Our installers end shielded four-pair network cable at patch panels and wall plates, often up a ladder with no wiring tool to hand.
We need a shielded RJ45 jack for Category 6A links that they can wire by hand and snap into a standard keystone opening.

1. Volume and cost: 500,000 a year, at no more than EUR 2.50 each, made, tested and packed.
2. Plug: eight-contact RJ45 to IEC 60603-7. The port is 11.9 x 6.8 mm, the contact pitch 1.02 mm, and the clip catches 2.4 mm behind the face. The plug's metal shell must join the cable's screen.
3. Panel: cut-out 14.8 x 19.3 mm in sheet 1.5 to 1.7 mm thick. The jack goes in from behind. A finger push of 15 N or less must free it, with its neighbours in place.
4. Room: at most 40 mm long, 16.5 mm wide and 25 mm high, ready for use.
5. Cable: 6 to 8 mm outside, with solid copper wires of 22 to 26 AWG (0.40 to 0.64 mm) and insulation up to 1.5 mm. The jack must hold the cable.
6. Wiring: no tool beyond cutters, and no more than 80 N of hand squeeze.
7. Signal: Category 6A to 500 MHz, for 10 Gbit/s.
8. Power: 1.5 A on each contact, 57 V in service, 1,000 V DC withstand.
9. Plugging: 30 N at most to insert; hold the plug against a 75 N pull; 750 matings.
10. Surroundings: dry indoor rooms, -10 to 60 °C. Plastics must be rated V-0.
11. Mass: aim for 12 g, since we ship in bulk.

# The design

Positions are from the centre of the front face: x rearward, z up.

**Decisions**

1. **What the hand must overcome.** I allow 25 N to force one wire into its terminal, an estimate. Eight wires make 200 N, well above the 80 N squeeze, so the jack needs its own lever. The other main loads are the 75 N plug pull and 1.5 A per contact.

2. **Two wings close on one cap.** The installer lays the wires in a loose cap, and two hinged wings drive it onto the terminals. Each wing takes 100 N. Its round noses are centred 10.2 mm behind and 7.4 mm inward of its pivot, so the last 30° moves the cap 10.2 cos 30° + 7.4 sin 30° - 10.2 = 2.3 mm. The leverage is best early, where the insulation is cut. If the full force lasted to the end, the squeeze at the lower wing's last groove would be 100 x 7.4 / 10.65 = 69 N before friction. A single wing with this lever would need 139 N, so it loses.

3. **An upright board saves length.** The plug stops at x 8.5, the board stands at 12.2 to 13.8, the terminals follow, and the cable neck ends at 36. The board is 13.9 mm high and 1.6 mm thick. Laid flat, with the terminals still behind it, it would add 12.3 mm and bring the jack to 48.3 mm, over the limit of 40.

4. **One fork for five wire gauges.** Each terminal is a 0.4 mm phosphor bronze fork with a 0.33 mm slot, 0.07 mm under the thinnest copper. Its prongs are about 1 mm wide at the root, and the wire rests 2 mm beyond. The thickest wires set the prongs, so a fork that has held 22 AWG should not be reused for 26 AWG. A springy eye presses into the board, which avoids a second soldering beside the plastic.

5. **Plug contacts that cross.** The contacts are looped springs of 0.4 mm phosphor bronze, 0.45 mm wide in the plug. Contacts 2 and 3, 4 and 5, and 6 and 7 change places behind their loops, against the plug's crosstalk. Rows 0.9 mm apart leave 0.5 mm of air where they cross. Plates inside a four-layer board, still to be laid out, must cancel more. I choose thin gold, 0.15 µm over nickel, for the cost limit; wear is the risk.

6. **A cast shell, and its mass.** Body, wings and saddle are nickel-plated zinc. Folded sheet would be lighter, but the ears, panel lug and latch guards would become extra pieces to join. Casting gives them in one shot. I hold the roofs of body and wings to 1 mm or less for the mass aim. The wings turn on 1.6 mm cast studs. At full squeeze each carries √(100² + 69²) / 2 = 61 N at 0.41 mm from the wall, about 62 MPa in bending. Slots in the wing roofs let a two-part die form the noses without slides, which the cost limit favours.

7. **The panel latch is plastic.** It is moulded with the terminal block in V-0 polycarbonate, 9.5 mm wide, 0.95 mm thick and 8.25 mm from root to teeth. The teeth must drop 1.2 mm to clear the sheet: 3 x 2300 x 0.68 x 1.2 / 8.25³ = 10 N. A zinc latch this long, kept under 0.3% strain, could be only 0.11 mm thick. Cheeks on the body guard the latch.

8. **The plug pulls on the face.** The clip catches behind two shoulders of the polycarbonate face. Rails run back from there, and barbs under them hook into the body's floor. Two barbs, 2.31 mm wide and 0.43 mm deep in the metal, bear 75 / (2 x 2.31 x 0.43) = 38 MPa.

9. **A clamp that follows the cable.** A fixed 8 mm bore would leave 2 mm of slack round a 6 mm cable. A saddle therefore slides 2.25 mm in the lower wing, opening the clamp from 5.8 to 8.05 mm under three teeth. A cable tie round neck and saddle makes them bite; barbs on the upper wing hold the wings shut.

10. **The screen's path.** It runs from the saddle through a 0.2 mm stainless earth spring to the body, then through a 0.15 mm shield spring with two leaves to the plug's shell.

**Making, at 500,000 a year**

- Body: zinc die casting with side slides for windows and pivot slots; drafted bore; nickel plate.
- Wings and saddle: two-part zinc dies, nickel plate.
- Face and terminal block: injection-moulded V-0 polycarbonate. The face needs a slide for its barbs; the block draws along x.
- Carrier and cap: injection-moulded V-0 PBT with 30% glass. The carrier sits close to soldering.
- Contacts, forks and springs: progressive stamping. Inside bend radii are two thicknesses in bronze and four in stainless.
- Bought: the FR4 board, made to drawing, and the cable tie, in nylon rated V-0.

**Assembly**

1. Press eight contacts into the carrier, fit the board on their tails and solder its open back.
2. Press eight forks into the block, then their eyes into the board, cold.
3. Slide the shield spring into the body from the front, bridge first. Snap the face in.
4. Push the board assembly in from the rear until its barbs catch in the side windows.
5. Set the cap on the block.
6. Stake the earth spring and capture the saddle in the lower wing.
7. Drop the lower wing, then the upper, into the ears, and stake the slots over the studs.
8. Test each jack electrically and pack it with its tie. A sheet in each carton shows the tie's head turned to the top or bottom, and bars 26 AWG wire from a jack that has held 22 AWG.

**Check against the brief**

1. Cost: not costed. Quotes for pieces, plating, assembly, testing and packing must be added up against the EUR 2.50 before release. Slide-free wing dies, the latch moulded into the block and thin gold serve it.
2. Port: met, 11.9 x 6.8 mm at 1.02 mm pitch, with the catch at 2.4 mm. The path from the plug's shell to the cable's screen: to be tested.
3. Panel: met by size. The nose is 14.5 mm wide and, with the cheeks that enter the cut-out, 18.6 mm high; the 1.75 mm gap takes 1.7 mm sheet, though not 2 mm. Release: to be tested, about 10 N by calculation.
4. Room: met, 36 x 14.8 x 22.5 mm over latch and neck. The tie's head goes to the top or bottom, as the carton's sheet shows, since at the side it would pass the 16.5 mm width.
5. Cable range: met, 5.8 to 8.05 mm. Wire range and cable hold: to be tested.
6. Tools: met; only cutters are needed. Squeeze: missed if the full force lasts to the end, since 69 N leaves little for friction. At 0.3 on the noses it becomes 100 x (7.4 + 0.3 x 8.7) / 10.65 = 94 N. The force must be measured through the stroke; unless it falls enough, the lower wing must grow so that its last groove lies 1.9 mm further back.
7. Category 6A: missed so far, and the main risk. The board's tracks and plates have still to be laid out, and the plates sized to cancel the plug's crosstalk up to 500 MHz; the model's board has only its outline and holes. Samples must then be measured and the plates trimmed before release.
8. Current: to be tested. The contact's smallest spring section carries 1.5 / (0.45 x 0.4) = 8.3 A/mm². 57 V and 1,000 V: to be tested. Loops lie 0.37 mm apart, and cut wire ends about 0.8 mm from the wings.
9. Insertion: to be tested. Estimated contact and leaf forces total 8 x 1.4 + 2 x 4.3 = 20 N, or 6 N of drag at a friction of 0.3, plus the ramps. The 75 N pull: to be tested. 750 matings: doubtful, as jacks for this life usually carry 1.27 µm of gold. The contacts need thicker gold where the plug touches, with its cost counted, and then a wear test.
10. V-0: met by the moulding resins, the FR4 board and the tie's nylon. Temperature range: to be tested.
11. Mass: missed, at an estimated 17 g against 12 g. This is the price of cast walls. Before release, either the buyer must accept 17 g or the shell must be redrawn in folded sheet, with more pieces to join and pay for. The model still has the cast shell.

Two further trade-offs: the jack is not sealed against water, and moving a cable to a new jack means cutting the tie and wiring again.

design.py (build123d, millimetres) builds the pieces and their assembly, and ends with product, the parts list, where each made piece names the folder of its shop programs. Its other words: bodies: what moves as one, the first standing still; joins: how the copies of a body hold; joints: a tree, each at 0 in the pose drawn; after: joints that move first; holds_by: the pair that keeps a setting, or hand, or load; flexible: thin and springy; stops: copies that meet at the end of a range; followers: pushed along until they touch; order: each copy with the way it comes from, and how far; show: about six seconds of the product at work; stands: false if it is held, hung or bolted down; mounted: what a wall, door or bench holds; set: formed after fitting; comes_out: pulls right out; part_of: the larger machine; limbs: a latch, tab or flap that bends as part of its piece; yearly: how many are made in a year; spec: the ratings, loads, sizes and flows of such a product; tools: tool points with their payload.

FILE: design.py
"""Slim shielded toolless Cat6a keystone jack. x runs from the plug's face to the cable; the housing pieces have their origin in the middle of that face."""
from math import radians, tan

from build123d import *


# Standards
NOSE_W, NOSE_H = 14.5, 16  # keystone face
TOOTH_X, PANEL_X = 8.3, 10.05  # keystone: a sheet of 1.5 to 1.7 lies between these faces
PORT_W, PORT_H, CLIP_W, SLOT_W, PITCH = 11.9, 6.8, 6.3, 4.06, 1.02  # RJ45 jack, IEC 60603-7
CATCH_X, PLUG_STOP_X = 2.4, 8.5  # RJ45 jack, IEC 60603-7
PORT_Z, CLIP_Z, SLOT_Z = -4.1, -5.7, -6.9  # floors of the port and its two steps

# Housing
LENGTH, WIDTH, AXIS_Z = 36, 14.8, 10
WALL, EDGE_R, SNAP_PLAY = 0.8, 0.25, 0.12
DRAFT, CORE_DRAFT = 0.5, 1
FACE_T, TAB_X, TAB_Z = 1.4, 4.5, (3.35, 7.05)
SIDE_X, TONGUE_X, TONGUE_Z = 13.1, 15.9, (3.1, 5.8)
WINDOW_X, WINDOW_Z = (13, 14.2), 2.25
CHEEK_Y, EAR_Y, EAR_X = (5, 5.95), 6.38, 17.35
WAIST_X, ROOF_X, EAR_Z = 11, 16.4, 5.1  # where the bore is narrowest, the roof's end, the ears' foot
BORE_Y, BORE_Z = NOSE_W / 2 - WALL, NOSE_H / 2 - WALL
WAIST = (WAIST_X - FACE_T) * tan(radians(CORE_DRAFT))
LUG_Y, LUG_Z = 3.1, -9.2  # fixed panel lug and stop
PIVOT_X, PIVOT_Z, STUD_D, STUD_Y = 15.6, 7.7, 1.6, 5.75
PIVOT_D, PIVOT_DEPTH, LOWER_EAR_Z = 1.8, 0.75, 9.45
STAKE_MOUTH, STAKE_PUNCH, STAKE_Z = 1.1, 2.3, 8.7  # a flat punch swages the walls of each pivot slot into two lugs
HEEL_X, HEEL_Y = 17.4, 1.5  # land for the earth spring
GUIDE_Y, STOP_Z, LINTEL_X = 6, -1.9, 2  # plug guides
RAIL_Y, RAIL_Z, RAIL_END, RAIL_BARB_X, RAIL_BARB = 5.7, -7, 10.55, 8.9, 0.5

# Wings, both drawn with the roof up
ROOM_Y, ROOF_Z = 6.45, AXIS_Z - WALL
UPPER_ROOF_X, UPPER_END, LOWER_ROOF_X, LOWER_END = 19.4, 31, 18, 29
STEP_Z, SEAM, RIDGE_Z = 3.55, 0.2, 0.45  # the upper wing is widest at its ridge
GRIP_X, GRIP_PITCH, GRIP_Y, GRIP_W = 22.25, 1.5, 4.1, 0.55
SLOT_X, SLOT_Y, SLOT_R, LOWER_SLOT_END = (23.2, 28), (5.45, 6.45), 0.35, 27.6
CABLE_R, NECK_R, NECK_Y, FLANGE_R, FLANGE_T = 4, 5.3, 3.2, 6.45, 0.8
BAR_Y, BAR_Z = (5.3, 6.4), (-0.25, 0.85)
PRESS_X, PRESS_R, PRESS_Y = 24.3, 1.5, 5.5  # noses that drive the cap
CATCH_X0, CATCH_T, LEDGE_Z, BARB, BARB_RISE = 25.9, (0.9, 0.6), 2.4, 0.35, 0.15  # tongues that hold the wings shut
CATCH_PLAY = 0.15  # the barbs pass the ledges by this much before the wings meet
BARB_Z = LEDGE_Z + CATCH_PLAY
UPPER_OPEN, LOWER_OPEN, CATCH_BEND = 100, 109, 1.7

# Cable clamp, drawn the same way up as the lower wing
SADDLE_Z, SADDLE_Y, SADDLE_FLANGE_R = (3.55, 4.2), 2.8, 4.7
JAW_X, JAW_PITCH, JAW_Z, CLAMP_TRAVEL = 30.7, 1.8, 2.25, 2.25  # the clamp opens from 5.8 to 8.05 under three teeth
FOOT_X, FOOT_Y, FOOT_Z = (26.5, 27.3), (2.7, 4.5), (4.05, ROOF_Z - CLAMP_TRAVEL)
GATEWAY_Y, GATEWAY_Z = (3.7, 3.05), 7.85
EARTH_T, EARTH_R, EARTH_W, EARTH_TIP_W, EARTH_Z = 0.2, 0.8, 6.6, 2, 8.55
SEAT_X, POST_X, POST_Y, POST_D, POST_HEAD = (21.2, 22.8), 22, 1.8, 1.2, (1.8, 0.4)
EARTH_FREE, TONGUE_BEND = 4, 13  # degrees of preload and of travel: 2 to 5 N on the body, and 1 to 5 N on the cable before it is tied

# Contacts and board
BOARD_X, BOARD_T, BOARD_R, CORE_Y, CORE_Z = 12.2, 1.6, 0.5, 4.9, 6.95
CONTACT_T, CONTACT_W, LOOP_W, CONTACT_R, CONTACT_SLOPE = 0.4, 0.45, 0.65, 0.8, 17
HIGH_Z, LOW_Z, LOOP_X, TIP_X, TAIL_X = 5.95, 5.05, 2.4, 10.2, 14.4
TAPER_X, CROSS_X, POINT = (3.6, 4.8), (3.9, 5.9), 0.3
TOUCH_X, TOUCH_Z = 7.7, 1.55  # a plug's blade lifts the contact 0.55 here
CONTACT_FREE = {HIGH_Z: 2.5, LOW_Z: 1.5}  # degrees of preload on the sill: 1.4 N on a plug, and 1 N at the worst
COMB_X, COMB_Z, HEAD_X, BACK_X, STAND_OFF = 9.7, -0.2, 10.2, 10.9, 0.5
SHROUD_X, SHROUD_Y, SHOULDER, TANG = 3.6, 4.05, 0.9, 0.1
TAIL_ORDER = (1, 3, 2, 5, 4, 7, 6, 8)  # 2 and 3, 4 and 5, 6 and 7 cross behind their loops, against the plug's crosstalk
TAILS = {pin: ((3.5 - place) * PITCH, HIGH_Z if place % 2 else LOW_Z) for place, pin in enumerate(TAIL_ORDER)}
IDC_T, IDC_W, IDC_L, IDC_SLOT, IDC_BASE, STEM_W, SHANK_W = 0.4, 2.4, 5.1, 0.33, 1.2, 1, 0.7
IDC_X, IDC_Y, IDC_PITCH, STEM_OFFSET = 17.8, 3.7, 3, (IDC_W - STEM_W) / 2
FORKS = [((row - 1.5) * IDC_PITCH, -1 if row % 2 else 1) for row in range(4)]  # height, and the side of the stem: a pair's stems lie together
STEMS = [(y, z + stem * STEM_OFFSET) for y in (IDC_Y, -IDC_Y) for z, stem in FORKS]
CONTACT_HOLE, IDC_HOLE, GRIP = 0.7, 0.9, 0.02
REST_Z, BRIDGE_PLAY = -3, 0.15  # the shield spring's bridge lies between the rails' heels and the comb
SHIELD_T, SHIELD_R, BRIDGE_Z, LEAF_Z, CRANK_X = 0.15, 0.6, (REST_Z + BRIDGE_PLAY, COMB_Z - BRIDGE_PLAY), (-1.8, 1.2), (8.4, 9.6)
SHIELD_SPREAD = 3  # degrees of preload outward: the leaves' tips lie on the body's walls, behind the face and out of the plug's way

# Terminal block and cap
LATCH_Y, LATCH_T, LATCH_ROOT, LATCH_TIP, LATCH_BEND = 4.75, 0.9, (ROOF_X, 10.2), (5.7, 10.2), 12
TOOTH_W, TOOTH_Z = 2, (11.65, 12.5)
BLOCK_Y, SHELF_Z, SHELF_X = 6.2, (7.55, 8.9), 17.5
ARM_ROOM, ARM_RELIEF_X = 0.6, 16  # the snap arms' tips are relieved, and clear the board's edges as they bend in
PLATE_X, TOWER_X, TOWER_W, TOWER_Z = (18.5, 19.55), (16.6, 23.1), 2.4, 6.6
WIRE_X, WIRE_D = 21, 1.5  # where the wires come to lie, and their insulation
RIB_Y, RIB_T, HOOD_Z, PLAY = 1, 1.3, 5.75, 0.1
CAP_Y, CAP_BACK_Y, CAP_Z, CAP_CHAMFER, RAIL_T, KEY_Y = 5.75, 6.25, 7.45, (0.6, 1.25), 0.75, 0.7


def outline(plane, points):
    """A face through corners (u, v), or (u, v, radius) where they are round."""
    with BuildSketch(plane) as sketch:
        Polygon(*[p[:2] for p in points], align=None)
        for u, v, radius in (p for p in points if len(p) == 3):
            fillet(sketch.vertices().sort_by_distance((u, v, 0))[0], radius)
    return sketch.sketch


def rectangle(u0, u1, v0, v1, *radius):
    return [(u0, v0, *radius), (u1, v0, *radius), (u1, v1, *radius), (u0, v1, *radius)]


def mirrored(half, about=0):
    """An outline from its upper half, whose heights count from a middle line."""
    return [(u, about + v, *r) for u, v, *r in half] + [(u, about - v, *r) for u, v, *r in reversed(half)]


def across(points, y0, y1, mode=Mode.ADD):
    """Extrudes a side outline (x, z) from y0 to y1 on both sides; from y0 = 0 it runs right through."""
    starts = [y0, -y1] if y0 else [-y1]
    faces = [outline(Plane.XZ.offset(-y), points).face() for y in starts]
    return extrude(faces, y1 - starts[0], dir=(0, 1, 0), mode=mode)


def along(x0, x1, y0, y1, z0, z1, draft=0, mode=Mode.ADD):
    """Extrudes a rectangle from x0 to x1, narrowing by the draft, on both sides; from y0 = 0 it is one, about the middle."""
    spans = [(y0, y1), (-y1, -y0)] if y0 else [(-y1, y1)]
    lean = abs(x1 - x0) * tan(radians(draft))
    for a, b in spans:
        loft([outline(Plane.YZ.offset(x), rectangle(a + d, b - d, z0 + d, z1 - d)) for x, d in ((x0, 0), (x1, lean))], ruled=True, mode=mode)


def endwise(points, x0, x1, mode=Mode.ADD):
    """Extrudes an end outline (y, z) and its mirror image from x0 to x1."""
    faces = [outline(Plane.YZ.offset(x0), [(side * y, *rest) for y, *rest in points]).face() for side in (1, -1)]
    return extrude(faces, x1 - x0, dir=(1, 0, 0), mode=mode)


def strip(plane, path, radius, thickness):
    """The edge of a strip that is bent round the corners of its middle line."""
    with BuildSketch(plane) as sketch:
        with BuildLine():
            FilletPolyline(*path, radius=radius + thickness / 2)
        trace(line_width=thickness)
    return sketch.sketch


def lean(depth, draft=DRAFT):
    return depth * tan(radians(draft))


def front_bore():
    """Its side walls guide the plug and back the shield spring."""
    with BuildPart() as bore:
        along(FACE_T, WAIST_X, 0, GUIDE_Y + WAIST, -BORE_Z, BORE_Z, CORE_DRAFT)
    return bore.part


def rear_bore(end=EAR_X + 1):
    """A cross in section: the corners stay, and carry the ears."""
    with BuildPart() as bore:
        for y, z in ((BORE_Y - WAIST, EAR_Z), (CHEEK_Y[0], BORE_Z - WAIST)):
            along(WAIST_X, end, 0, y, -z, z, -CORE_DRAFT)
    return bore.part


def make_body(staked=True):
    top, (inner, outer) = NOSE_H / 2, CHEEK_Y
    with BuildPart() as body:
        # cheeks that guard the latch and bear behind the panel
        across([(8.25, top), (8.3, 10.6, 0.8), (PANEL_X, 10.6), (PANEL_X, 12.1, 0.3), (10.8, 12.1, 0.6), (14.5, AXIS_Z), (14.5, top)], 0, EAR_Y)
        endwise([(inner, top), (outer, top), (outer - 0.08, 12.5), (inner + 0.08, 12.5)], 8, 15, Mode.INTERSECT)
        # sleeve with a tongue on each side
        half = [(FACE_T, top), (SIDE_X, top), (SIDE_X, TONGUE_Z[1], 0.4), (TONGUE_X, TONGUE_Z[0], 0.6)]
        across(mirrored(half), 0, NOSE_W / 2)
        fillet([e for e in body.edges().filter_by(Axis.X) if abs(e.center().Y) > BORE_Y], 0.4)
        # recessed lip that closes the seam behind the tongue
        across([(TONGUE_X - 0.5, 0), (TONGUE_X + 0.4, 0), (TONGUE_X + 0.3, 3), (TONGUE_X - 0.5, 3)], 6, 6.95)
        # roof and floor run on between the pivot ears
        for up, tip, radius in ((1, AXIS_Z, 1.9), (-1, LOWER_EAR_Z, 1.7)):
            across(rectangle(SIDE_X, ROOF_X, up * EAR_Z, up * top), 0, inner)
            across([(SIDE_X, up * EAR_Z), (EAR_X, up * EAR_Z, 1.5), (EAR_X, up * tip, radius), (14.5, up * tip, 0.5), (SIDE_X, up * top)], inner, EAR_Y)
        along(ROOF_X, HEEL_X, 0, HEEL_Y, -top, -EAR_Z)
        add([front_bore(), rear_bore()], mode=Mode.SUBTRACT)
        # the wings' studs drop into open slots, and are staked in
        r, mouth, punch = PIVOT_D / 2, STAKE_MOUTH / 2, STAKE_PUNCH / 2
        wall = [(r, PIVOT_Z + 0.4), (mouth, STAKE_Z - 0.25), (mouth, STAKE_Z), (punch, STAKE_Z), (punch, AXIS_Z + 1)] if staked else [(r, AXIS_Z + 1)]
        wall = [(r, PIVOT_Z - r, r - 0.01), *wall]
        for up in (1, -1):
            across([(PIVOT_X + hand * x, up * z, *rest) for hand in (1, -1) for x, z, *rest in wall[::hand]], EAR_Y - PIVOT_DEPTH, WIDTH, Mode.SUBTRACT)
        # fixed panel lug, and a block behind the panel that slopes so that the jack can tilt in; it also stops the lower wing
        across([(6.2, -top), (7.7, LUG_Z, 0.3), (TOOTH_X, LUG_Z, 0.2), (TOOTH_X, -top)], 0, LUG_Y)
        across([(PANEL_X, -top), (PANEL_X + 0.4, LUG_Z, 0.2), (SIDE_X, LUG_Z, 0.3), (SIDE_X + 0.2, -top)], 0, LUG_Y)
        # notches for the face's tabs, and bevelled windows for the block's barbs
        across(rectangle(0, TAB_X + 0.05, TAB_Z[0] - 0.05, TAB_Z[1] + 0.05, 0.5), 6, NOSE_W, Mode.SUBTRACT)
        across(rectangle(*WINDOW_X, -WINDOW_Z, WINDOW_Z), 6, NOSE_W, Mode.SUBTRACT)
        sides = body.faces().filter_by(Plane.XZ).group_by(Axis.Y)
        chamfer([e for f in sides[0] + sides[-1] for w in f.inner_wires() for e in w.edges()], 0.25)
        # windows for the barbs of the face's rails
        along(RAIL_BARB_X - SNAP_PLAY, RAIL_END + SNAP_PLAY, CLIP_W / 2, RAIL_Y, -top, RAIL_Z + 0.2, mode=Mode.SUBTRACT)
    return body.part


def make_face():
    with BuildPart() as face:
        extrude(outline(Plane.YZ, rectangle(-NOSE_W / 2, NOSE_W / 2, -NOSE_H / 2, NOSE_H / 2, 0.45)), FACE_T, dir=(1, 0, 0))
        fillet(face.faces().sort_by(Axis.X)[0].edges(), 0.3)
        # flush side tabs
        across([(FACE_T, TAB_Z[0]), (TAB_X, TAB_Z[0] + 0.03, 0.45), (TAB_X, TAB_Z[1] - 0.03, 0.45), (FACE_T, TAB_Z[1])], GUIDE_Y, NOSE_W / 2 - 0.02)
        # shoulders that catch the plug's clip and centre the face in the body
        along(FACE_T, CATCH_X, SLOT_W / 2, GUIDE_Y + 0.1, -BORE_Z + 0.05, CLIP_Z)
        # rails that guide and stop the plug, with a heel for the shield spring
        rise, run = lean(PLUG_STOP_X - FACE_T), RAIL_END + 0.35
        with BuildPart():
            across([(FACE_T, RAIL_Z), (RAIL_BARB_X, RAIL_Z), (run, RAIL_Z + 0.05), (run, REST_Z), (RAIL_END, REST_Z), (RAIL_END, STOP_Z),
                    (PLUG_STOP_X, STOP_Z), (PLUG_STOP_X, PORT_Z + rise), (FACE_T, PORT_Z)], 0, RAIL_Y)
            with BuildPart(mode=Mode.INTERSECT):
                along(FACE_T, run, CLIP_W / 2, RAIL_Y, -NOSE_H, 0, DRAFT)
        across([(RAIL_BARB_X, RAIL_Z + 0.1), (RAIL_BARB_X, RAIL_Z - RAIL_BARB), (RAIL_BARB_X + 0.3, RAIL_Z - RAIL_BARB), (RAIL_END, RAIL_Z + 0.1)], CLIP_W / 2 + 0.12, RAIL_Y - 0.12)
        # a lintel that guards the contacts' loops, and two guides that roof the port beside the carrier
        along(FACE_T, LINTEL_X, 0, CORE_Y + 0.2, PORT_Z + PORT_H, BORE_Z - 0.1, DRAFT)
        along(FACE_T, PLUG_STOP_X, CORE_Y, GUIDE_Y + 0.08, PORT_Z + PORT_H, BORE_Z - 0.1, DRAFT)
        # RJ45 opening
        for width, floor in ((PORT_W, PORT_Z), (CLIP_W, CLIP_Z), (SLOT_W, SLOT_Z)):
            along(0, FACE_T, 0, width / 2, floor, PORT_Z + PORT_H, mode=Mode.SUBTRACT)
    return face.part


UPPER_SIDE = [(16.4, 0, 0.3), (16.3, 3.1, 0.5), (13.65, 5.65, 0.5), (13.55, 9.05, 2), (16.2, AXIS_Z, 1.5), (29.6, AXIS_Z, 0.8), (UPPER_END - lean(8.6), 8.6, 0.8), (UPPER_END, RIDGE_Z, 20),
              (UPPER_END - lean(6.3), -6.3, 0.4), (30.15, -6.3, 0.5), (29.5, -5, 1), (29.5, -STEP_Z), (28.45, -STEP_Z), (27.9, 0, 3.2)]
LOWER_SIDE = [(16.1, SEAM, 0.3), (16.05, 3.2, 0.6), (13.35, 5.85, 0.6), (13.3, 9.7, 2.2), (17, 9.7, 1.5), (LOWER_ROOF_X, AXIS_Z, 1.5), (27.7, AXIS_Z, 0.8), (LOWER_END - lean(5.1), 8.7, 0.8),
              (LOWER_END, STEP_Z), (28.15, STEP_Z), (27.7, SEAM, 3)]


def wing_room(roof_x, end):
    """The drafted hollow of a wing: open at the seam, at the front, and ahead of the roof."""
    back, mouth = end - WALL - 0.1, ROOM_Y + lean(ROOF_Z + 8, CORE_DRAFT)
    stud = ROOM_Y + lean(ROOF_Z - PIVOT_Z, CORE_DRAFT)
    with BuildPart() as room:
        across([(12, -8), (back + lean(16.4, CORE_DRAFT), -8), (back, 8.4, 0.5), (back - 0.8, ROOF_Z, 0.5), (12, ROOF_Z)], 0, WIDTH)
        extrude(outline(Plane.YZ, [(-mouth, -8), (mouth, -8), (ROOM_Y, ROOF_Z), (-ROOM_Y, ROOF_Z)]), LENGTH, dir=(1, 0, 0), mode=Mode.INTERSECT)
        along(12, roof_x, 0, stud, PIVOT_Z, AXIS_Z + 1)
    return room.part


def wing_slots(end, floor, *radius):
    """Two slots in the roof, through which the die forms the noses and the catch."""
    (inner, outer), start, top = SLOT_Y, SLOT_X[0], AXIS_Z + 1
    with BuildPart() as slots:
        for hand in (1, -1):
            loft([outline(Plane.XY.offset(z), rectangle(start, end, hand * (inner - d), hand * (outer + d), *radius)) for z, d in ((floor, lean(floor + BARB_Z)), (top, lean(top + BARB_Z)))], ruled=True)
    return slots.part


def nose(end, top):
    """Its round front slides on the cap's back, with most leverage where the forks cut the insulation."""
    heel = (PRESS_X, SEAM + 0.1 + lean(PRESS_R, 22.5))
    return [(PRESS_X, SEAM + 0.05), (*heel, PRESS_R), (PRESS_X + top - heel[1], top), (end, top), (end, SEAM + 0.05)]


def wing_shell(side, roof_x, end, ridge, slot_end):
    """What both wings have: side walls, roof and back, two studs and the grip."""
    half, top = WIDTH / 2, WIDTH / 2 - lean(11)
    with BuildPart() as shell:
        across(side, 0, WIDTH)
        extrude(outline(Plane.YZ, [(-top, ridge - 11), (top, ridge - 11), (half, ridge), (top, ridge + 11), (-top, ridge + 11), (-half, ridge)]), LENGTH, dir=(1, 0, 0), mode=Mode.INTERSECT)
        flanks = [f for f in shell.faces() if abs(f.normal_at().Y) > 0.9]
        edges = [e for f in flanks for e in f.edges()]
        fillet([e for e in edges if edges.count(e) == 1], EDGE_R)
        # the walls stay thicker under the slots
        with BuildPart(mode=Mode.SUBTRACT):
            add(wing_room(roof_x, end))
            along(SLOT_X[0] + SLOT_R, slot_end, SLOT_Y[1] - 0.2, WIDTH, -AXIS_Z, AXIS_Z, mode=Mode.SUBTRACT)
        # studs
        for hand in (1, -1):
            with Locations(Plane.XZ.offset(hand * (STUD_Y + 0.5))), Locations((PIVOT_X, PIVOT_Z)):
                Cylinder(STUD_D / 2, 1)
        # five curved grooves
        with BuildSketch(Plane.XY.offset(AXIS_Z)):
            for k in range(5):
                x = GRIP_X + k * GRIP_PITCH + end - UPPER_END
                SlotArc(Edge.make_three_point_arc((x + 0.6, -GRIP_Y), (x, 0), (x + 0.6, GRIP_Y)), GRIP_W)
        extrude(amount=-0.15, mode=Mode.SUBTRACT)
    return shell.part


def neck(section, half_width, floor):
    """A section (x, radius) turned about the cable, and cut to a width and a floor."""
    with BuildPart() as part:
        revolve(outline(Plane.XZ, section), Axis.X)
        along(0, LENGTH + 1, 0, half_width, floor, AXIS_Z, mode=Mode.INTERSECT)
    return part.part

def make_upper_wing():
    with BuildPart() as wing:
        add(wing_shell(UPPER_SIDE, UPPER_ROOF_X, UPPER_END, RIDGE_Z, SLOT_X[1] - SLOT_R))
        # two tapered, springy tongues
        face, foot, tip, end = SLOT_Y[0], -BARB_Z, -STEP_Z + 0.2, SLOT_X[1]
        side = [(CATCH_X0, 9.5), (CATCH_X0 + 0.4, tip), (end - 0.3, tip), (end, 9.5)]
        with BuildPart():
            across(side, 0, WIDTH)
            endwise([(face - lean(12) - CATCH_T[0], 9.5), (face - CATCH_T[1], tip), (face, tip), (face, 9.5)], PRESS_X, UPPER_END, Mode.INTERSECT)
        add(wing_slots(end, foot, SLOT_R), mode=Mode.SUBTRACT)
        # their barbs, with a ramp below and in front, hook under the lower wing's noses
        with BuildPart():
            across(side, 0, WIDTH)
            extrude(outline(Plane.XY, mirrored([(CATCH_X0, face - 0.2), (CATCH_X0 + 1, face + BARB + 0.02), (end, face + BARB + 0.02)])), AXIS_Z, both=True, mode=Mode.INTERSECT)
            endwise([(face - 0.1, foot), (face, foot), (face + BARB, foot - BARB_RISE), (face + BARB, foot - BARB_RISE - 0.15), (face, tip), (face - 0.1, tip)], PRESS_X, UPPER_END, Mode.INTERSECT)
        # noses
        across(nose(CATCH_X0 - 0.2, 2.1), PRESS_Y, ROOM_Y + 0.2)
        # saddle, side bars and flange of the neck; the installer's tie goes round it and draws the cable saddle up
        start, front = UPPER_END - 0.3, LENGTH - FLANGE_T
        add(neck([(start, CABLE_R), (front + 0.2, CABLE_R), (front + 0.2, NECK_R), (start + 0.25, NECK_R, 0.3), (start + 0.2, NECK_R + 0.6), (start, NECK_R + 0.6)], NECK_Y, 0))
        endwise(rectangle(*BAR_Y, *BAR_Z, 0.2), start, front + 0.2)
        with BuildPart():
            add(neck([(front, CABLE_R), (LENGTH, CABLE_R), (LENGTH, FLANGE_R, 0.3), (front, FLANGE_R, 0.3)], WIDTH, BAR_Z[0]))
            across([(front - lean(1), RIDGE_Z - 1), (LENGTH + lean(1), RIDGE_Z - 1), (LENGTH - lean(7), RIDGE_Z + 7), (front + lean(7), RIDGE_Z + 7)], 0, WIDTH, Mode.INTERSECT)
        # the cable's arch in the back
        extrude(outline(Plane.YZ.offset(29), [(-CABLE_R - 0.15, -8), (CABLE_R + 0.15, -8), (CABLE_R, 0), (-CABLE_R, 0)]), 8, dir=(1, 0, 0), mode=Mode.SUBTRACT)
        with Locations(Plane.YZ.offset(33)):
            Cylinder(CABLE_R, 8, mode=Mode.SUBTRACT)
        # teeth that bite into the screen and the jacket
        for x in (JAW_X + k * JAW_PITCH for k in range(3)):
            across([(x - 0.2, JAW_Z), (x + 0.2, JAW_Z), (x + 0.45, CABLE_R + 0.3), (x - 0.45, CABLE_R + 0.3)], 0, 2)
    return wing.part

def gateway():
    """The notch in the lower wing's back, in which the cable saddle moves."""
    (mouth, floor), depth = GATEWAY_Y, GATEWAY_Z
    return extrude(outline(Plane.YZ.offset(FOOT_X[1] + 0.3), [(-mouth, STEP_Z), (mouth, STEP_Z), (floor, depth, 0.5), (-floor, depth, 0.5)]), 2, dir=(1, 0, 0), mode=Mode.PRIVATE)


def make_lower_wing(staked=True):
    (front, back), side, stop = FOOT_X, FOOT_Y[1] + PLAY, FOOT_Z[0]
    with BuildPart() as wing:
        add(wing_shell(LOWER_SIDE, LOWER_ROOF_X, LOWER_END, 0, LOWER_SLOT_END))
        # two piers with a groove for the cable saddle's foot, and the cable's way between them
        with BuildPart():
            across([(front - WALL, STEP_Z), (LOWER_END - 0.5, STEP_Z), (LOWER_END - 0.5, 8.4), (27.4, 9.5), (front - WALL - lean(6, CORE_DRAFT), 9.5)], 0, ROOM_Y + 0.3)
            endwise([(0, STEP_Z), (GATEWAY_Y[0], STEP_Z), (2.8, 9.5), (0, 9.5)], PRESS_X, LOWER_END, Mode.SUBTRACT)
        loft([outline(Plane.XY.offset(z), rectangle(front - d, back + d, -FOOT_Y[1] - d, FOOT_Y[1] + d)) for z, d in ((STEP_Z, PLAY), (ROOF_Z, PLAY - lean(6)))], mode=Mode.SUBTRACT)
        add(gateway(), mode=Mode.SUBTRACT)
        add(wing_slots(LOWER_SLOT_END, 0), mode=Mode.SUBTRACT)
        # noses, whose tops are the ledges of the catch; their edges lead its barbs in
        with BuildPart():
            across(LOWER_SIDE, PRESS_Y, ROOM_Y + 0.2)
            chamfer([e for e in edges() if abs(abs(e.center().Y) - PRESS_Y) < 0.01 and e.center().Z < STEP_Z - 0.1 and e.center().X > 20], 0.25)
            across(nose(LOWER_SLOT_END, LEDGE_Z), 0, WIDTH, Mode.INTERSECT)
        # seat and posts for the earth spring
        along(*SEAT_X, 0, EARTH_W / 2, EARTH_Z, ROOF_Z)
        head_d, head_h = POST_HEAD
        with Locations(*[(POST_X, y, EARTH_Z) for y in (POST_Y, -POST_Y)]):
            Cylinder(POST_D / 2, 2 * (EARTH_T + (0 if staked else head_h * (head_d / POST_D) ** 2)))
        if staked:
            # the posts' heads, and a lug swaged from the top of each pier, which stops the saddle
            with Locations(*[(POST_X, y, EARTH_Z - EARTH_T - head_h / 2) for y in (POST_Y, -POST_Y)]):
                Cylinder(head_d / 2, head_h)
            along(front - PLAY, back + PLAY, side - 0.4, side + 0.1, STEP_Z, stop)
            along(front - PLAY, back + PLAY, side - 0.4, SLOT_Y[0], STEP_Z, STEP_Z + 0.15, mode=Mode.SUBTRACT)
    return wing.part


def make_saddle():
    # it slides toward the upper wing's teeth: the earth spring lays it on the cable, and the installer's tie draws it tight
    (bore, back), end = SADDLE_Z, LENGTH - 0.1
    with BuildPart() as saddle:
        add(neck(rectangle(FOOT_X[0], end - 0.2, 0, back), SADDLE_Y, 2))
        add(neck([(end - 0.7, 0), (end, 0), (end, SADDLE_FLANGE_R, 0.3), (end - 0.7, SADDLE_FLANGE_R, 0.3)], SADDLE_Y + 0.5, 2.45))
        # a foot of two legs, which slides in the lower wing
        (inner, outer), (top, sole) = FOOT_Y, FOOT_Z
        endwise([(0, 2), (SADDLE_Y, 2), (SADDLE_Y + WALL, top), (outer, top), (outer, sole), (inner, sole), (inner - 0.1, back, 0.4), (0, back)], *FOOT_X)
        with Locations(Plane.YZ.offset(LENGTH)), Locations((0, bore - CABLE_R)):
            Cylinder(CABLE_R, LENGTH, mode=Mode.SUBTRACT)
    return saddle.part


def earth_path():
    half = EARTH_T / 2
    return [(ROOF_X + 0.1, NOSE_H / 2 + half - 0.01), (SEAT_X[0] - 1, EARTH_Z - half), (24.5, EARTH_Z - half), (26.1, 6.6), (33, SADDLE_Z[1] + half - 0.02)]


def earth_flank():
    """Half widths along x: the finger, the seat, and the tongue's taper."""
    narrow, wide = EARTH_TIP_W / 2, EARTH_W / 2
    return [(ROOF_X, narrow), (SEAT_X[0] - 0.4, HEEL_Y), (SEAT_X[0] - 0.4, wide), (SEAT_X[1] + 0.4, wide), (FOOT_X[0], FOOT_Y[0] - 0.3), (33.1, narrow)]


def make_earth_spring():
    # its finger presses on the body and joins the wings to the shield
    with BuildPart() as spring:
        extrude(strip(Plane.XZ, earth_path(), EARTH_R, EARTH_T), EARTH_W, both=True)
        extrude(outline(Plane.XY, mirrored(earth_flank())), AXIS_Z, dir=(0, 0, 1), mode=Mode.INTERSECT)
        with Locations(*[(POST_X, y, EARTH_Z) for y in (POST_Y, -POST_Y)]):
            Cylinder(POST_D / 2 + 0.05, 2, mode=Mode.SUBTRACT)
    return spring.part


def make_block():
    (front, back), (low, high) = PLATE_X, SHELF_Z
    with BuildPart() as block:
        # panel latch with two teeth; its ramp runs down to a low tip that ducks under the panel's edge and stops on the body
        (tip_x, tip_z), (root_x, root_z) = LATCH_TIP, LATCH_ROOT
        seat, crest = TOOTH_Z
        across([(*LATCH_TIP, 0.12), (tip_x, tip_z + 0.3, 0.2), (TOOTH_X - 0.3, crest, 0.3), (TOOTH_X, crest), (TOOTH_X, seat), (14.2, root_z + 0.05, 3), (SHELF_X, root_z, 0.9), (SHELF_X + 0.3, high, 0.6),
                (front, high), (front, high - 0.8), (root_x, high - 0.8), (root_x, root_z - LATCH_T - 0.03, 0.6), (14.1, root_z - LATCH_T - 0.01, 4), (10.3, tip_z - 0.02, 3)], 0, LATCH_Y)
        along(tip_x, TOOTH_X, 0, LATCH_Y - TOOTH_W, seat, crest, mode=Mode.SUBTRACT)
        with BuildPart(mode=Mode.INTERSECT):
            along(front, 5, 0, LATCH_Y, 0, 14, DRAFT)
        # plate and shelves; the shelves butt on the body's roof and floor, which take the wings' push, and four posts guide the cap
        along(front, back, 0, BLOCK_Y, -high, high)
        for z0, z1 in ((low, high), (-high, -low)):
            along(SHELF_X, front, 0, BLOCK_Y, z0, z1)
            along(back, PRESS_X - 0.3, EARTH_W / 2 + 0.4, CAP_Y - 0.4, z0, z1, DRAFT)
        for z0, z1 in ((HOOD_Z, high), (-high, -HOOD_Z)):
            along(ROOF_X, front, 0, CORE_Y, z0, z1)
        # notch for the body's heel and the earth spring
        along(ROOF_X, back, 0, HEEL_Y + 0.2, -high, -CORE_Z - 0.05, mode=Mode.SUBTRACT)
        # arms with barbs for the side windows
        tip, crest = WINDOW_X[0] + 0.1, WINDOW_X[1] - SNAP_PLAY
        arm = [(tip, CORE_Y + ARM_ROOM), (ARM_RELIEF_X, 5.2), (front, 5.15), (front, BLOCK_Y), (crest, BLOCK_Y + 0.05), (crest, 6.7), (crest - 0.25, 6.7), (tip, BLOCK_Y)]
        with BuildPart():
            extrude([outline(Plane.XY, [(x, hand * y) for x, y in arm]).face() for hand in (1, -1)], 3, both=True)
            along(front, WINDOW_X[0], 0, WIDTH, -WINDOW_Z + 0.1, WINDOW_Z - 0.1, DRAFT, Mode.INTERSECT)
        # ribs that carry the forks' load to the shelves, part the pairs and back the board
        along(front, BOARD_X + BOARD_T, 0, IDC_Y + 0.3, -RIB_T / 2, RIB_T / 2, DRAFT)
        along(front, BOARD_X + BOARD_T, RIB_Y, RIB_Y + RIB_T, -CORE_Z, 3.8, DRAFT)
        along(front, TAIL_X + 0.6, RIB_Y, RIB_Y + RIB_T, 0, CORE_Z, DRAFT)
        # a lip that hoods the upper solder joints against the body's roof
        along(ROOF_X, BOARD_X + BOARD_T, 0, CORE_Y, HOOD_Z, CORE_Z + 0.05, DRAFT)
        with Locations(Plane.YZ.offset(BOARD_X + BOARD_T)), Locations(*[place for place in TAILS.values() if place[1] == HIGH_Z]):
            Cone(0.6, 0.4, TAIL_X + 0.1 - BOARD_X - BOARD_T, align=(Align.CENTER, Align.CENTER, Align.MIN), mode=Mode.SUBTRACT)
        # two rows of towers, and the key for the cap
        rows, tip, r = (IDC_Y - TOWER_W / 2, IDC_Y + TOWER_W / 2, -TOWER_Z, TOWER_Z), TOWER_X[1], WIRE_D / 2
        along(TOWER_X[0], front, *rows)
        along(back, tip, *rows, DRAFT)
        along(back, tip - 0.3, 0, KEY_Y, TOWER_Z + 0.2, low + 0.2)
        for z, stem in FORKS:
            flank = [(tip, r + 0.25), (tip - 0.5, r + 0.03), (WIRE_X - 0.8, r, 0.3)]
            across(mirrored(flank, z), *rows[:2], Mode.SUBTRACT)
            along(tip, IDC_X, IDC_Y - 0.26, IDC_Y + 0.26, z - IDC_W / 2 - 0.05, z + IDC_W / 2 + 0.05, DRAFT, Mode.SUBTRACT)
            at, y, w = z + stem * STEM_OFFSET, (IDC_T - GRIP) / 2, (STEM_W - GRIP) / 2
            along(TOWER_X[0], IDC_X, IDC_Y - y, IDC_Y + y, at - w, at + w, mode=Mode.SUBTRACT)
    return block.part


def make_cap():
    # lays each wire across two notched rails, between which the towers enter; the cut ends stay 0.8 from the wings
    seat, tip = TOWER_X[1], PLATE_X[1] + 0.2
    inner, outer = IDC_Y - TOWER_W / 2 - PLAY, IDC_Y + TOWER_W / 2 + PLAY
    with BuildPart() as cap:
        along(seat, tip, 0, CAP_Y, -CAP_Z, CAP_Z, DRAFT)
        # the wings' noses slide on its back
        across(mirrored([(seat, CAP_Z), (PRESS_X - CAP_CHAMFER[0], CAP_Z), (PRESS_X, CAP_Z - CAP_CHAMFER[1], 2)]), 0, CAP_BACK_Y)
        along(tip, seat, inner, outer, -TOWER_Z - PLAY, TOWER_Z + PLAY, DRAFT, Mode.SUBTRACT)
        # two openings, each for two pairs, and the keyway
        for z0, z1 in ((RAIL_T / 2, TOWER_Z - 0.7), (-TOWER_Z + 0.7, -RAIL_T / 2)):
            along(tip, PRESS_X, 0, inner - RAIL_T, z0, z1, DRAFT, Mode.SUBTRACT)
        along(tip, seat, 0, KEY_Y + PLAY, TOWER_Z + 0.1, CAP_Z + 1, mode=Mode.SUBTRACT)
        # notches that pinch the insulation
        for z, _ in FORKS:
            across(mirrored([(tip, 0.9), (tip + 0.5, WIRE_D / 2), (WIRE_X + WIRE_D / 2, 0.6, 0.55)], z), 1.5, WIDTH, Mode.SUBTRACT)
    return cap.part


def make_carrier():
    # holds the plug contacts, combs their tips and roofs the port; its head stands off the solder joints
    roof, shelf = PORT_Z + PORT_H, LOW_Z - 0.45
    sill = contact_path(LOW_Z)[-1][1] - CONTACT_T / 2 + 0.02  # the contacts' tips press on it
    with BuildPart() as carrier:
        along(BACK_X, BOARD_X, 0, 3, -CORE_Z, shelf - 0.5)
        along(HEAD_X, BOARD_X - STAND_OFF, 0, CORE_Y, shelf - 0.5, CORE_Z)
        # a shroud round the contacts' upper legs, with a cheek on each side of their loops
        along(BACK_X, SHROUD_X, 0, CORE_Y, shelf - 0.9, CORE_Z, DRAFT)
        along(BACK_X, LINTEL_X + 0.1, SHROUD_Y, CORE_Y, roof, CORE_Z, DRAFT)
        along(HEAD_X, SHROUD_X, 0, SHROUD_Y, shelf, HIGH_Z + 0.25, -DRAFT, Mode.SUBTRACT)
        # comb, and a hole with a funnel for each tail
        along(BACK_X, COMB_X, 0, CORE_Y, COMB_Z, shelf)
        w, t = (CONTACT_W - GRIP) / 2, (CONTACT_T - GRIP) / 2
        for y, z in TAILS.values():
            with Locations((COMB_X, y, sill)):
                Box(BACK_X - COMB_X, CONTACT_W + 0.15, roof - sill, align=(Align.MIN, Align.CENTER, Align.MIN), mode=Mode.SUBTRACT)
            loft([outline(Plane.YZ.offset(x), rectangle(y - w - d, y + w + d, z - t - d, z + t + d)) for x, d in ((HEAD_X, 0.1), (HEAD_X + POINT, 0), (BOARD_X, 0))], ruled=True, mode=Mode.SUBTRACT)
    return carrier.part


def contact_path(top):
    return [(TAIL_X, top), (LOOP_X, top), *[(x, TOUCH_Z + lean(TOUCH_X - x, CONTACT_SLOPE)) for x in (LOOP_X, TIP_X)]]


def contact_flank(cross, hand):
    """One edge (x, y) of the upper leg: the step to the neighbour's place, a shoulder that seats on the carrier, a tang that bites into it, and the tail's point."""
    w, loop, s = CONTACT_W / 2, LOOP_W / 2, SHOULDER / 2
    edge = [(CROSS_X[1], loop), (HEAD_X - SHOULDER, loop), (HEAD_X - SHOULDER, s), (HEAD_X, s), (HEAD_X, w), (BACK_X, w), (BACK_X, w + TANG), (BACK_X + 0.5, w), (TAIL_X - POINT, w), (TAIL_X, w - 0.1)]
    return [(x, cross + hand * loop) for x in (TAPER_X[0], CROSS_X[0])] + [(x, hand * y) for x, y in edge]


def make_contact(top, cross):
    # a looped spring with a solder tail on y = 0; it is wide where it bends, and narrow where it enters the plug
    with BuildPart() as contact:
        extrude(strip(Plane.XZ.offset(-cross), [(TAPER_X[0], top), *contact_path(top)[1:]], CONTACT_R, CONTACT_T), LOOP_W, both=True)
        plan = [(0, LOOP_W / 2), (TAPER_X[0], LOOP_W / 2), (TAPER_X[1], CONTACT_W / 2), (TAIL_X, CONTACT_W / 2)]
        extrude(outline(Plane.XY, mirrored(plan, cross)), AXIS_Z, both=True, mode=Mode.INTERSECT)
        extrude(outline(Plane.XY.offset(top), contact_flank(cross, 1) + contact_flank(cross, -1)[::-1]), CONTACT_T / 2, both=True)
    return contact.part


def make_high_contact():
    return make_contact(HIGH_Z, -PITCH)


def make_low_contact():
    return make_contact(LOW_Z, PITCH)


def make_straight_high_contact():
    return make_contact(HIGH_Z, 0)


def make_straight_low_contact():
    return make_contact(LOW_Z, 0)


EYE_X = BOARD_X + BOARD_T / 2 - IDC_X
EYE = [(EYE_X + u, STEM_OFFSET + v, r) for u, v, r in mirrored([(-0.9, 0.1, 0.09), (0, 0.17, 2), (0.9, 0.1, 0.09)])]


def idc_outline():
    """From the slot's root round one prong, the stem and the other prong."""
    w, slot, stem, shank = IDC_W / 2, IDC_SLOT / 2, STEM_W / 2, SHANK_W / 2
    prong = [(IDC_BASE, slot, 0.15), (IDC_L - 0.8, slot, 0.5), (IDC_L, w - 0.55), (IDC_L, w - 0.3), (IDC_BASE + 0.5, w)]
    pin = [(-1.4, stem), (-2, shank), (EYE_X + 1.3, shank + 0.05), (EYE_X, stem + 0.01, 2), (EYE_X - 1.4, 0.22)]
    root = [(-1, -stem), (-0.5, -stem - TANG), (-0.5, -stem), (0, -stem)]
    stem = [(u, STEM_OFFSET + v, *r) for u, v, *r in mirrored(pin) + root]
    return prong + stem + [(0, -w, 0.2)] + [(u, -v, *r) for u, v, *r in reversed(prong)]


def make_idc():
    # a fork with tapered prongs for 22 to 26 AWG; its stem has a tang that bites into the block, and a springy eye that is pressed into the board
    with BuildPart() as idc:
        extrude(outline(Plane.XY, idc_outline()), IDC_T / 2, both=True)
        extrude(outline(Plane.XY, EYE), IDC_T, both=True, mode=Mode.SUBTRACT)
    return idc.part


def shield_path():
    wall = GUIDE_Y - SHIELD_T / 2 + 0.05
    leaf = [(BACK_X - SHIELD_T / 2, wall), (4.2, 5.65), (FACE_T + 0.2, wall + 0.13)]
    return [(x, -y) for x, y in reversed(leaf)] + leaf


def make_shield_spring():
    # two leaves on a bridge, which press on the plug's shell and on the body
    (b0, b1), (l0, l1), (c0, c1) = BRIDGE_Z, LEAF_Z, CRANK_X
    with BuildPart() as spring:
        extrude(strip(Plane.XY, shield_path(), SHIELD_R, SHIELD_T), 4, both=True)
        across([(0, l0), (c0, l0), (c1, b0), (BOARD_X, b0), (BOARD_X, b1), (c1, b1), (c0, l1), (0, l1)], 0, WIDTH, Mode.INTERSECT)
    return spring.part


def make_board():
    # joins each plug contact to its fork
    with BuildPart() as board:
        with BuildSketch():
            RectangleRounded(2 * CORE_Y, 2 * CORE_Z, BOARD_R)
            with Locations(*TAILS.values()):
                Circle(CONTACT_HOLE / 2, mode=Mode.SUBTRACT)
            with Locations(*STEMS):
                Circle(IDC_HOLE / 2, mode=Mode.SUBTRACT)
        extrude(amount=BOARD_T)
    return board.part

if __name__ == "__main__":
    high, low, idc = make_high_contact(), make_low_contact(), make_idc()
    axis, under = Location((0, 0, AXIS_Z)), Location((0, 0, AXIS_Z), (180, 0, 0))
    assembly = Compound(children=[
        axis * make_body(),  # Body-1
        axis * make_face(),  # Face-1
        axis * make_block(),  # Terminal block-1
        axis * make_upper_wing(),  # Upper wing-1
        under * make_lower_wing(),  # Lower wing-1
        under * make_saddle(),  # Cable saddle-1
        under * make_earth_spring(),  # Earth spring-1
        axis * make_cap(),  # Wire cap-1
        axis * make_carrier(),  # Contact carrier-1
        axis * make_shield_spring(),  # Shield spring-1
        Location((BOARD_X, 0, AXIS_Z), (90, 90, 0)) * make_board(),  # Board-1
        *[Location((0, TAILS[pin][0], AXIS_Z)) * high for pin in (3, 5, 7)],  # High contact
        *[Location((0, TAILS[pin][0], AXIS_Z)) * low for pin in (2, 4, 6)],  # Low contact
        Location((0, TAILS[8][0], AXIS_Z)) * make_straight_high_contact(),  # Straight high contact-1
        Location((0, TAILS[1][0], AXIS_Z)) * make_straight_low_contact(),  # Straight low contact-1
        *[Location((IDC_X, y, AXIS_Z + z), (90 * stem, 0, 0)) * idc for y in (IDC_Y, -IDC_Y) for z, stem in FORKS],  # IDC
    ])

highs, lows = ([f"Straight {row} contact-1", *(f"{row.title()} contact-{k}" for k in range(1, 4))] for row in ("high", "low"))
contacts = highs + lows
idcs = [f"IDC-{k}" for k in range(1, 9)]
wings = ["Upper wing-1", "Lower wing-1"]
released, caught = ({"near catch": angle, "far catch": angle} for angle in (CATCH_BEND, 0))
product = {
    "name": "Slim shielded toolless Cat6a keystone jack",
    "yearly": 500000,
    "pieces": {
        "Body": {"folder": "body", "material": "zinc", "finish": "nickel", "set": True},
        "Upper wing": {"folder": "upper_wing", "material": "zinc", "finish": "nickel"},
        "Lower wing": {"folder": "lower_wing", "material": "zinc", "finish": "nickel", "set": True},
        "Cable saddle": {"folder": "saddle", "material": "zinc", "finish": "nickel"},
        "Earth spring": {"folder": "earth_spring", "material": "stainless spring steel 301", "finish": "stainless steel", "flexible": True},
        "Face": {"folder": "face", "material": "PC V0", "finish": "white plastic"},
        "Terminal block": {"folder": "block", "material": "PC V0", "finish": "white plastic"},
        "Wire cap": {"folder": "cap", "material": "PBT-GF30 V0", "finish": "white plastic"},
        "Contact carrier": {"folder": "carrier", "material": "PBT-GF30 V0", "finish": "white plastic"},
        **{name: {"folder": name.lower().replace(" ", "_"), "material": "phosphor bronze", "finish": "gold", "flexible": True}
           for name in ("High contact", "Low contact", "Straight high contact", "Straight low contact")},
        "IDC": {"folder": "idc", "material": "phosphor bronze", "finish": "tin"},
        "Shield spring": {"folder": "shield_spring", "material": "stainless spring steel 301", "finish": "stainless steel", "flexible": True},
        "Board": {"folder": "board", "material": "FR4", "finish": "green plastic"},
    },
    "bodies": {"frame": ["Body-1"], "upper wing": ["Upper wing-1"], "lower wing": ["Lower wing-1", "Earth spring-1"], "saddle": ["Cable saddle-1"], "cap": ["Wire cap-1"]},
    # the wings need no join: they turn captive in the body's staked ears
    "joins": [["Face-1", "Body-1", "snap"], ["Terminal block-1", "Body-1", "snap"], ["Lower wing-1", "Earth spring-1", "stake"],
              *[[c, "Contact carrier-1", "press"] for c in contacts], *[[c, "Terminal block-1", "press"] for c in idcs],
              *[[c, "Board-1", "solder"] for c in contacts], *[[c, "Board-1", "press"] for c in idcs]],

    "joints": [
        {"name": "upper", "type": "hinge", "on": "frame", "moves": "upper wing", "at": [PIVOT_X, 0, AXIS_Z + PIVOT_Z], "axis": [0, -1, 0], "range": [0, UPPER_OPEN], "after": released, "holds_by": wings},
        {"name": "lower", "type": "hinge", "on": "frame", "moves": "lower wing", "at": [PIVOT_X, 0, AXIS_Z - PIVOT_Z], "axis": [0, 1, 0], "range": [0, LOWER_OPEN], "after": {"upper": UPPER_OPEN}, "holds_by": wings},
        {"name": "cap", "type": "slide", "on": "frame", "moves": "cap", "at": [WIRE_X, 0, AXIS_Z], "axis": [1, 0, 0], "range": [0, 9], "after": {"upper": UPPER_OPEN, "lower": LOWER_OPEN}, "comes_out": True},
        {"name": "clamp", "type": "slide", "on": "lower wing", "moves": "saddle", "at": [FOOT_X[0], 0, AXIS_Z - FOOT_Z[0]], "axis": [0, 0, -1], "range": [0, CLAMP_TRAVEL], "holds_by": ["Earth spring-1", "Cable saddle-1"]},
    ],
    "stops": [{"joint": "upper", "at": 0, "between": wings}, {"joint": "upper", "at": UPPER_OPEN, "between": ["Upper wing-1", "Body-1"]},
              {"joint": "lower", "at": LOWER_OPEN, "between": ["Lower wing-1", "Body-1"]}, {"joint": "cap", "at": 0, "between": ["Wire cap-1", "Terminal block-1"]},
              *[{"joint": "clamp", "at": end, "between": ["Cable saddle-1", "Lower wing-1"]} for end in (0, CLAMP_TRAVEL)],
              {"joint": "latch", "at": LATCH_BEND, "between": ["latch", "Body-1"]}],
    "followers": [{"joint": "tongue", "between": ["tongue", "Cable saddle-1"], "toward": -1}],
    "limbs": [
        {"name": "latch", "of": "Terminal block-1", "box": [[5, -5, SHELF_Z[1] + 0.1], [LATCH_ROOT[0] - 0.6, 5, 13]], "at": [LATCH_ROOT[0], 0, AXIS_Z + LATCH_ROOT[1] - LATCH_T / 2], "axis": [0, -1, 0], "range": [0, LATCH_BEND]},
        {"name": "tongue", "of": "Earth spring-1", "box": [[SEAT_X[1] + 0.2, -EARTH_W, 0], [LENGTH, EARTH_W, AXIS_Z]], "at": [SEAT_X[1], 0, AXIS_Z - EARTH_Z], "axis": [0, 1, 0], "range": [0, TONGUE_BEND]},
        *[{"name": name, "of": "Upper wing-1", "box": [[CATCH_X0 - 0.1, min(4.2 * s, 6 * s), -STEP_Z], [SLOT_X[1] + 0.1, max(4.2 * s, 6 * s), ROOF_Z - 0.3]], "at": [SLOT_X[1] - 1, 5 * s, AXIS_Z + ROOF_Z], "axis": [-s, 0, 0], "range": [0, CATCH_BEND]}
          for name, s in (("near catch", -1), ("far catch", 1))],
    ],
    "order": [
        {"group": "terminals", "steps": [{"put": ["Terminal block-1"]}, {"put": idcs, "from": [1, 0, 0], "travel": 14}]},
        # the tails are soldered on the board's open back; the forks' eyes are then pressed in cold
        {"group": "insert", "steps": [{"put": ["Contact carrier-1"]}, *[{"put": row, "from": [-1, 0, 0], "travel": 14} for row in (lows, highs)],
                                      {"put": ["Board-1"], "from": [1, 0, 0], "travel": 4}, {"put": ["@terminals"], "from": [1, 0, 0], "travel": 10}]},
        {"group": "clamp", "steps": [{"put": ["Lower wing-1"]}, *[{"put": [c], "from": [0, 0, 1], "travel": 12} for c in ("Earth spring-1", "Cable saddle-1")]]},
        {"put": ["Body-1"]},
        # bridge first, so that the bore's mouth closes the spread leaves
        {"put": ["Shield spring-1"], "from": [-1, 0, 0], "travel": 12},
        {"put": ["Face-1"], "from": [-1, 0, 0], "travel": 12},
        {"put": ["@insert"], "from": [1, 0, 0], "travel": 18},
        {"put": ["Wire cap-1"], "from": [1, 0, 0], "travel": 8},
        {"put": ["@clamp"], "from": [0, 0, -1], "travel": 20},
        {"put": ["Upper wing-1"], "from": [0, 0, 1], "travel": 20},
    ],
    "show": [{"move": released, "seconds": 0.2}, {"move": {"upper": 90}, "seconds": 0.7}, {"move": {"lower": 90, **caught}, "seconds": 0.7},
             {"move": {"cap": 9}, "seconds": 0.5}, {"move": {"cap": 2.3}, "seconds": 0.5}, {"move": {"upper": 30, "lower": 30}, "seconds": 0.8},
             {"move": {"upper": 20, "lower": 20, "cap": 1.9}, "seconds": 0.3, "steady": True},
             {"move": {"upper": 10, "lower": 10, "cap": 1.1, **released}, "seconds": 0.3, "steady": True},
             {"move": {"upper": 0, "lower": 0, "cap": 0}, "seconds": 0.3, "steady": True}, {"move": caught, "seconds": 0.2},
             {"move": {"clamp": CLAMP_TRAVEL}, "seconds": 0.4}, {"move": {"clamp": 0}, "seconds": 0.4},
             {"move": {"latch": LATCH_BEND}, "seconds": 0.5}, {"move": {"latch": 0}, "seconds": 0.3}],
    "stands": False, "mounted": ["Body-1"], "part_of": "patch panel",
    "spec": {"size": [LENGTH, WIDTH, 22.5], "grams": 12, "volts": 57,
             "mates": [["Face-1", "RJ45 jack"], ["Body-1", "keystone jack"]],
             "swap": {"pull": [1, 0, 0], "grip": "Upper wing-1", "release": "latch", "tools": False},
             "loads": [{"on": "Face-1", "newtons": 75, "way": [-1, 0, 0], "at": [CATCH_X, SLOT_W / 2 + 0.5, AXIS_Z + CLIP_Z - 0.5]}],
             "amps": {"High contact-1": 1.5, "Low contact-1": 1.5, "IDC-1": 1.5}},
}
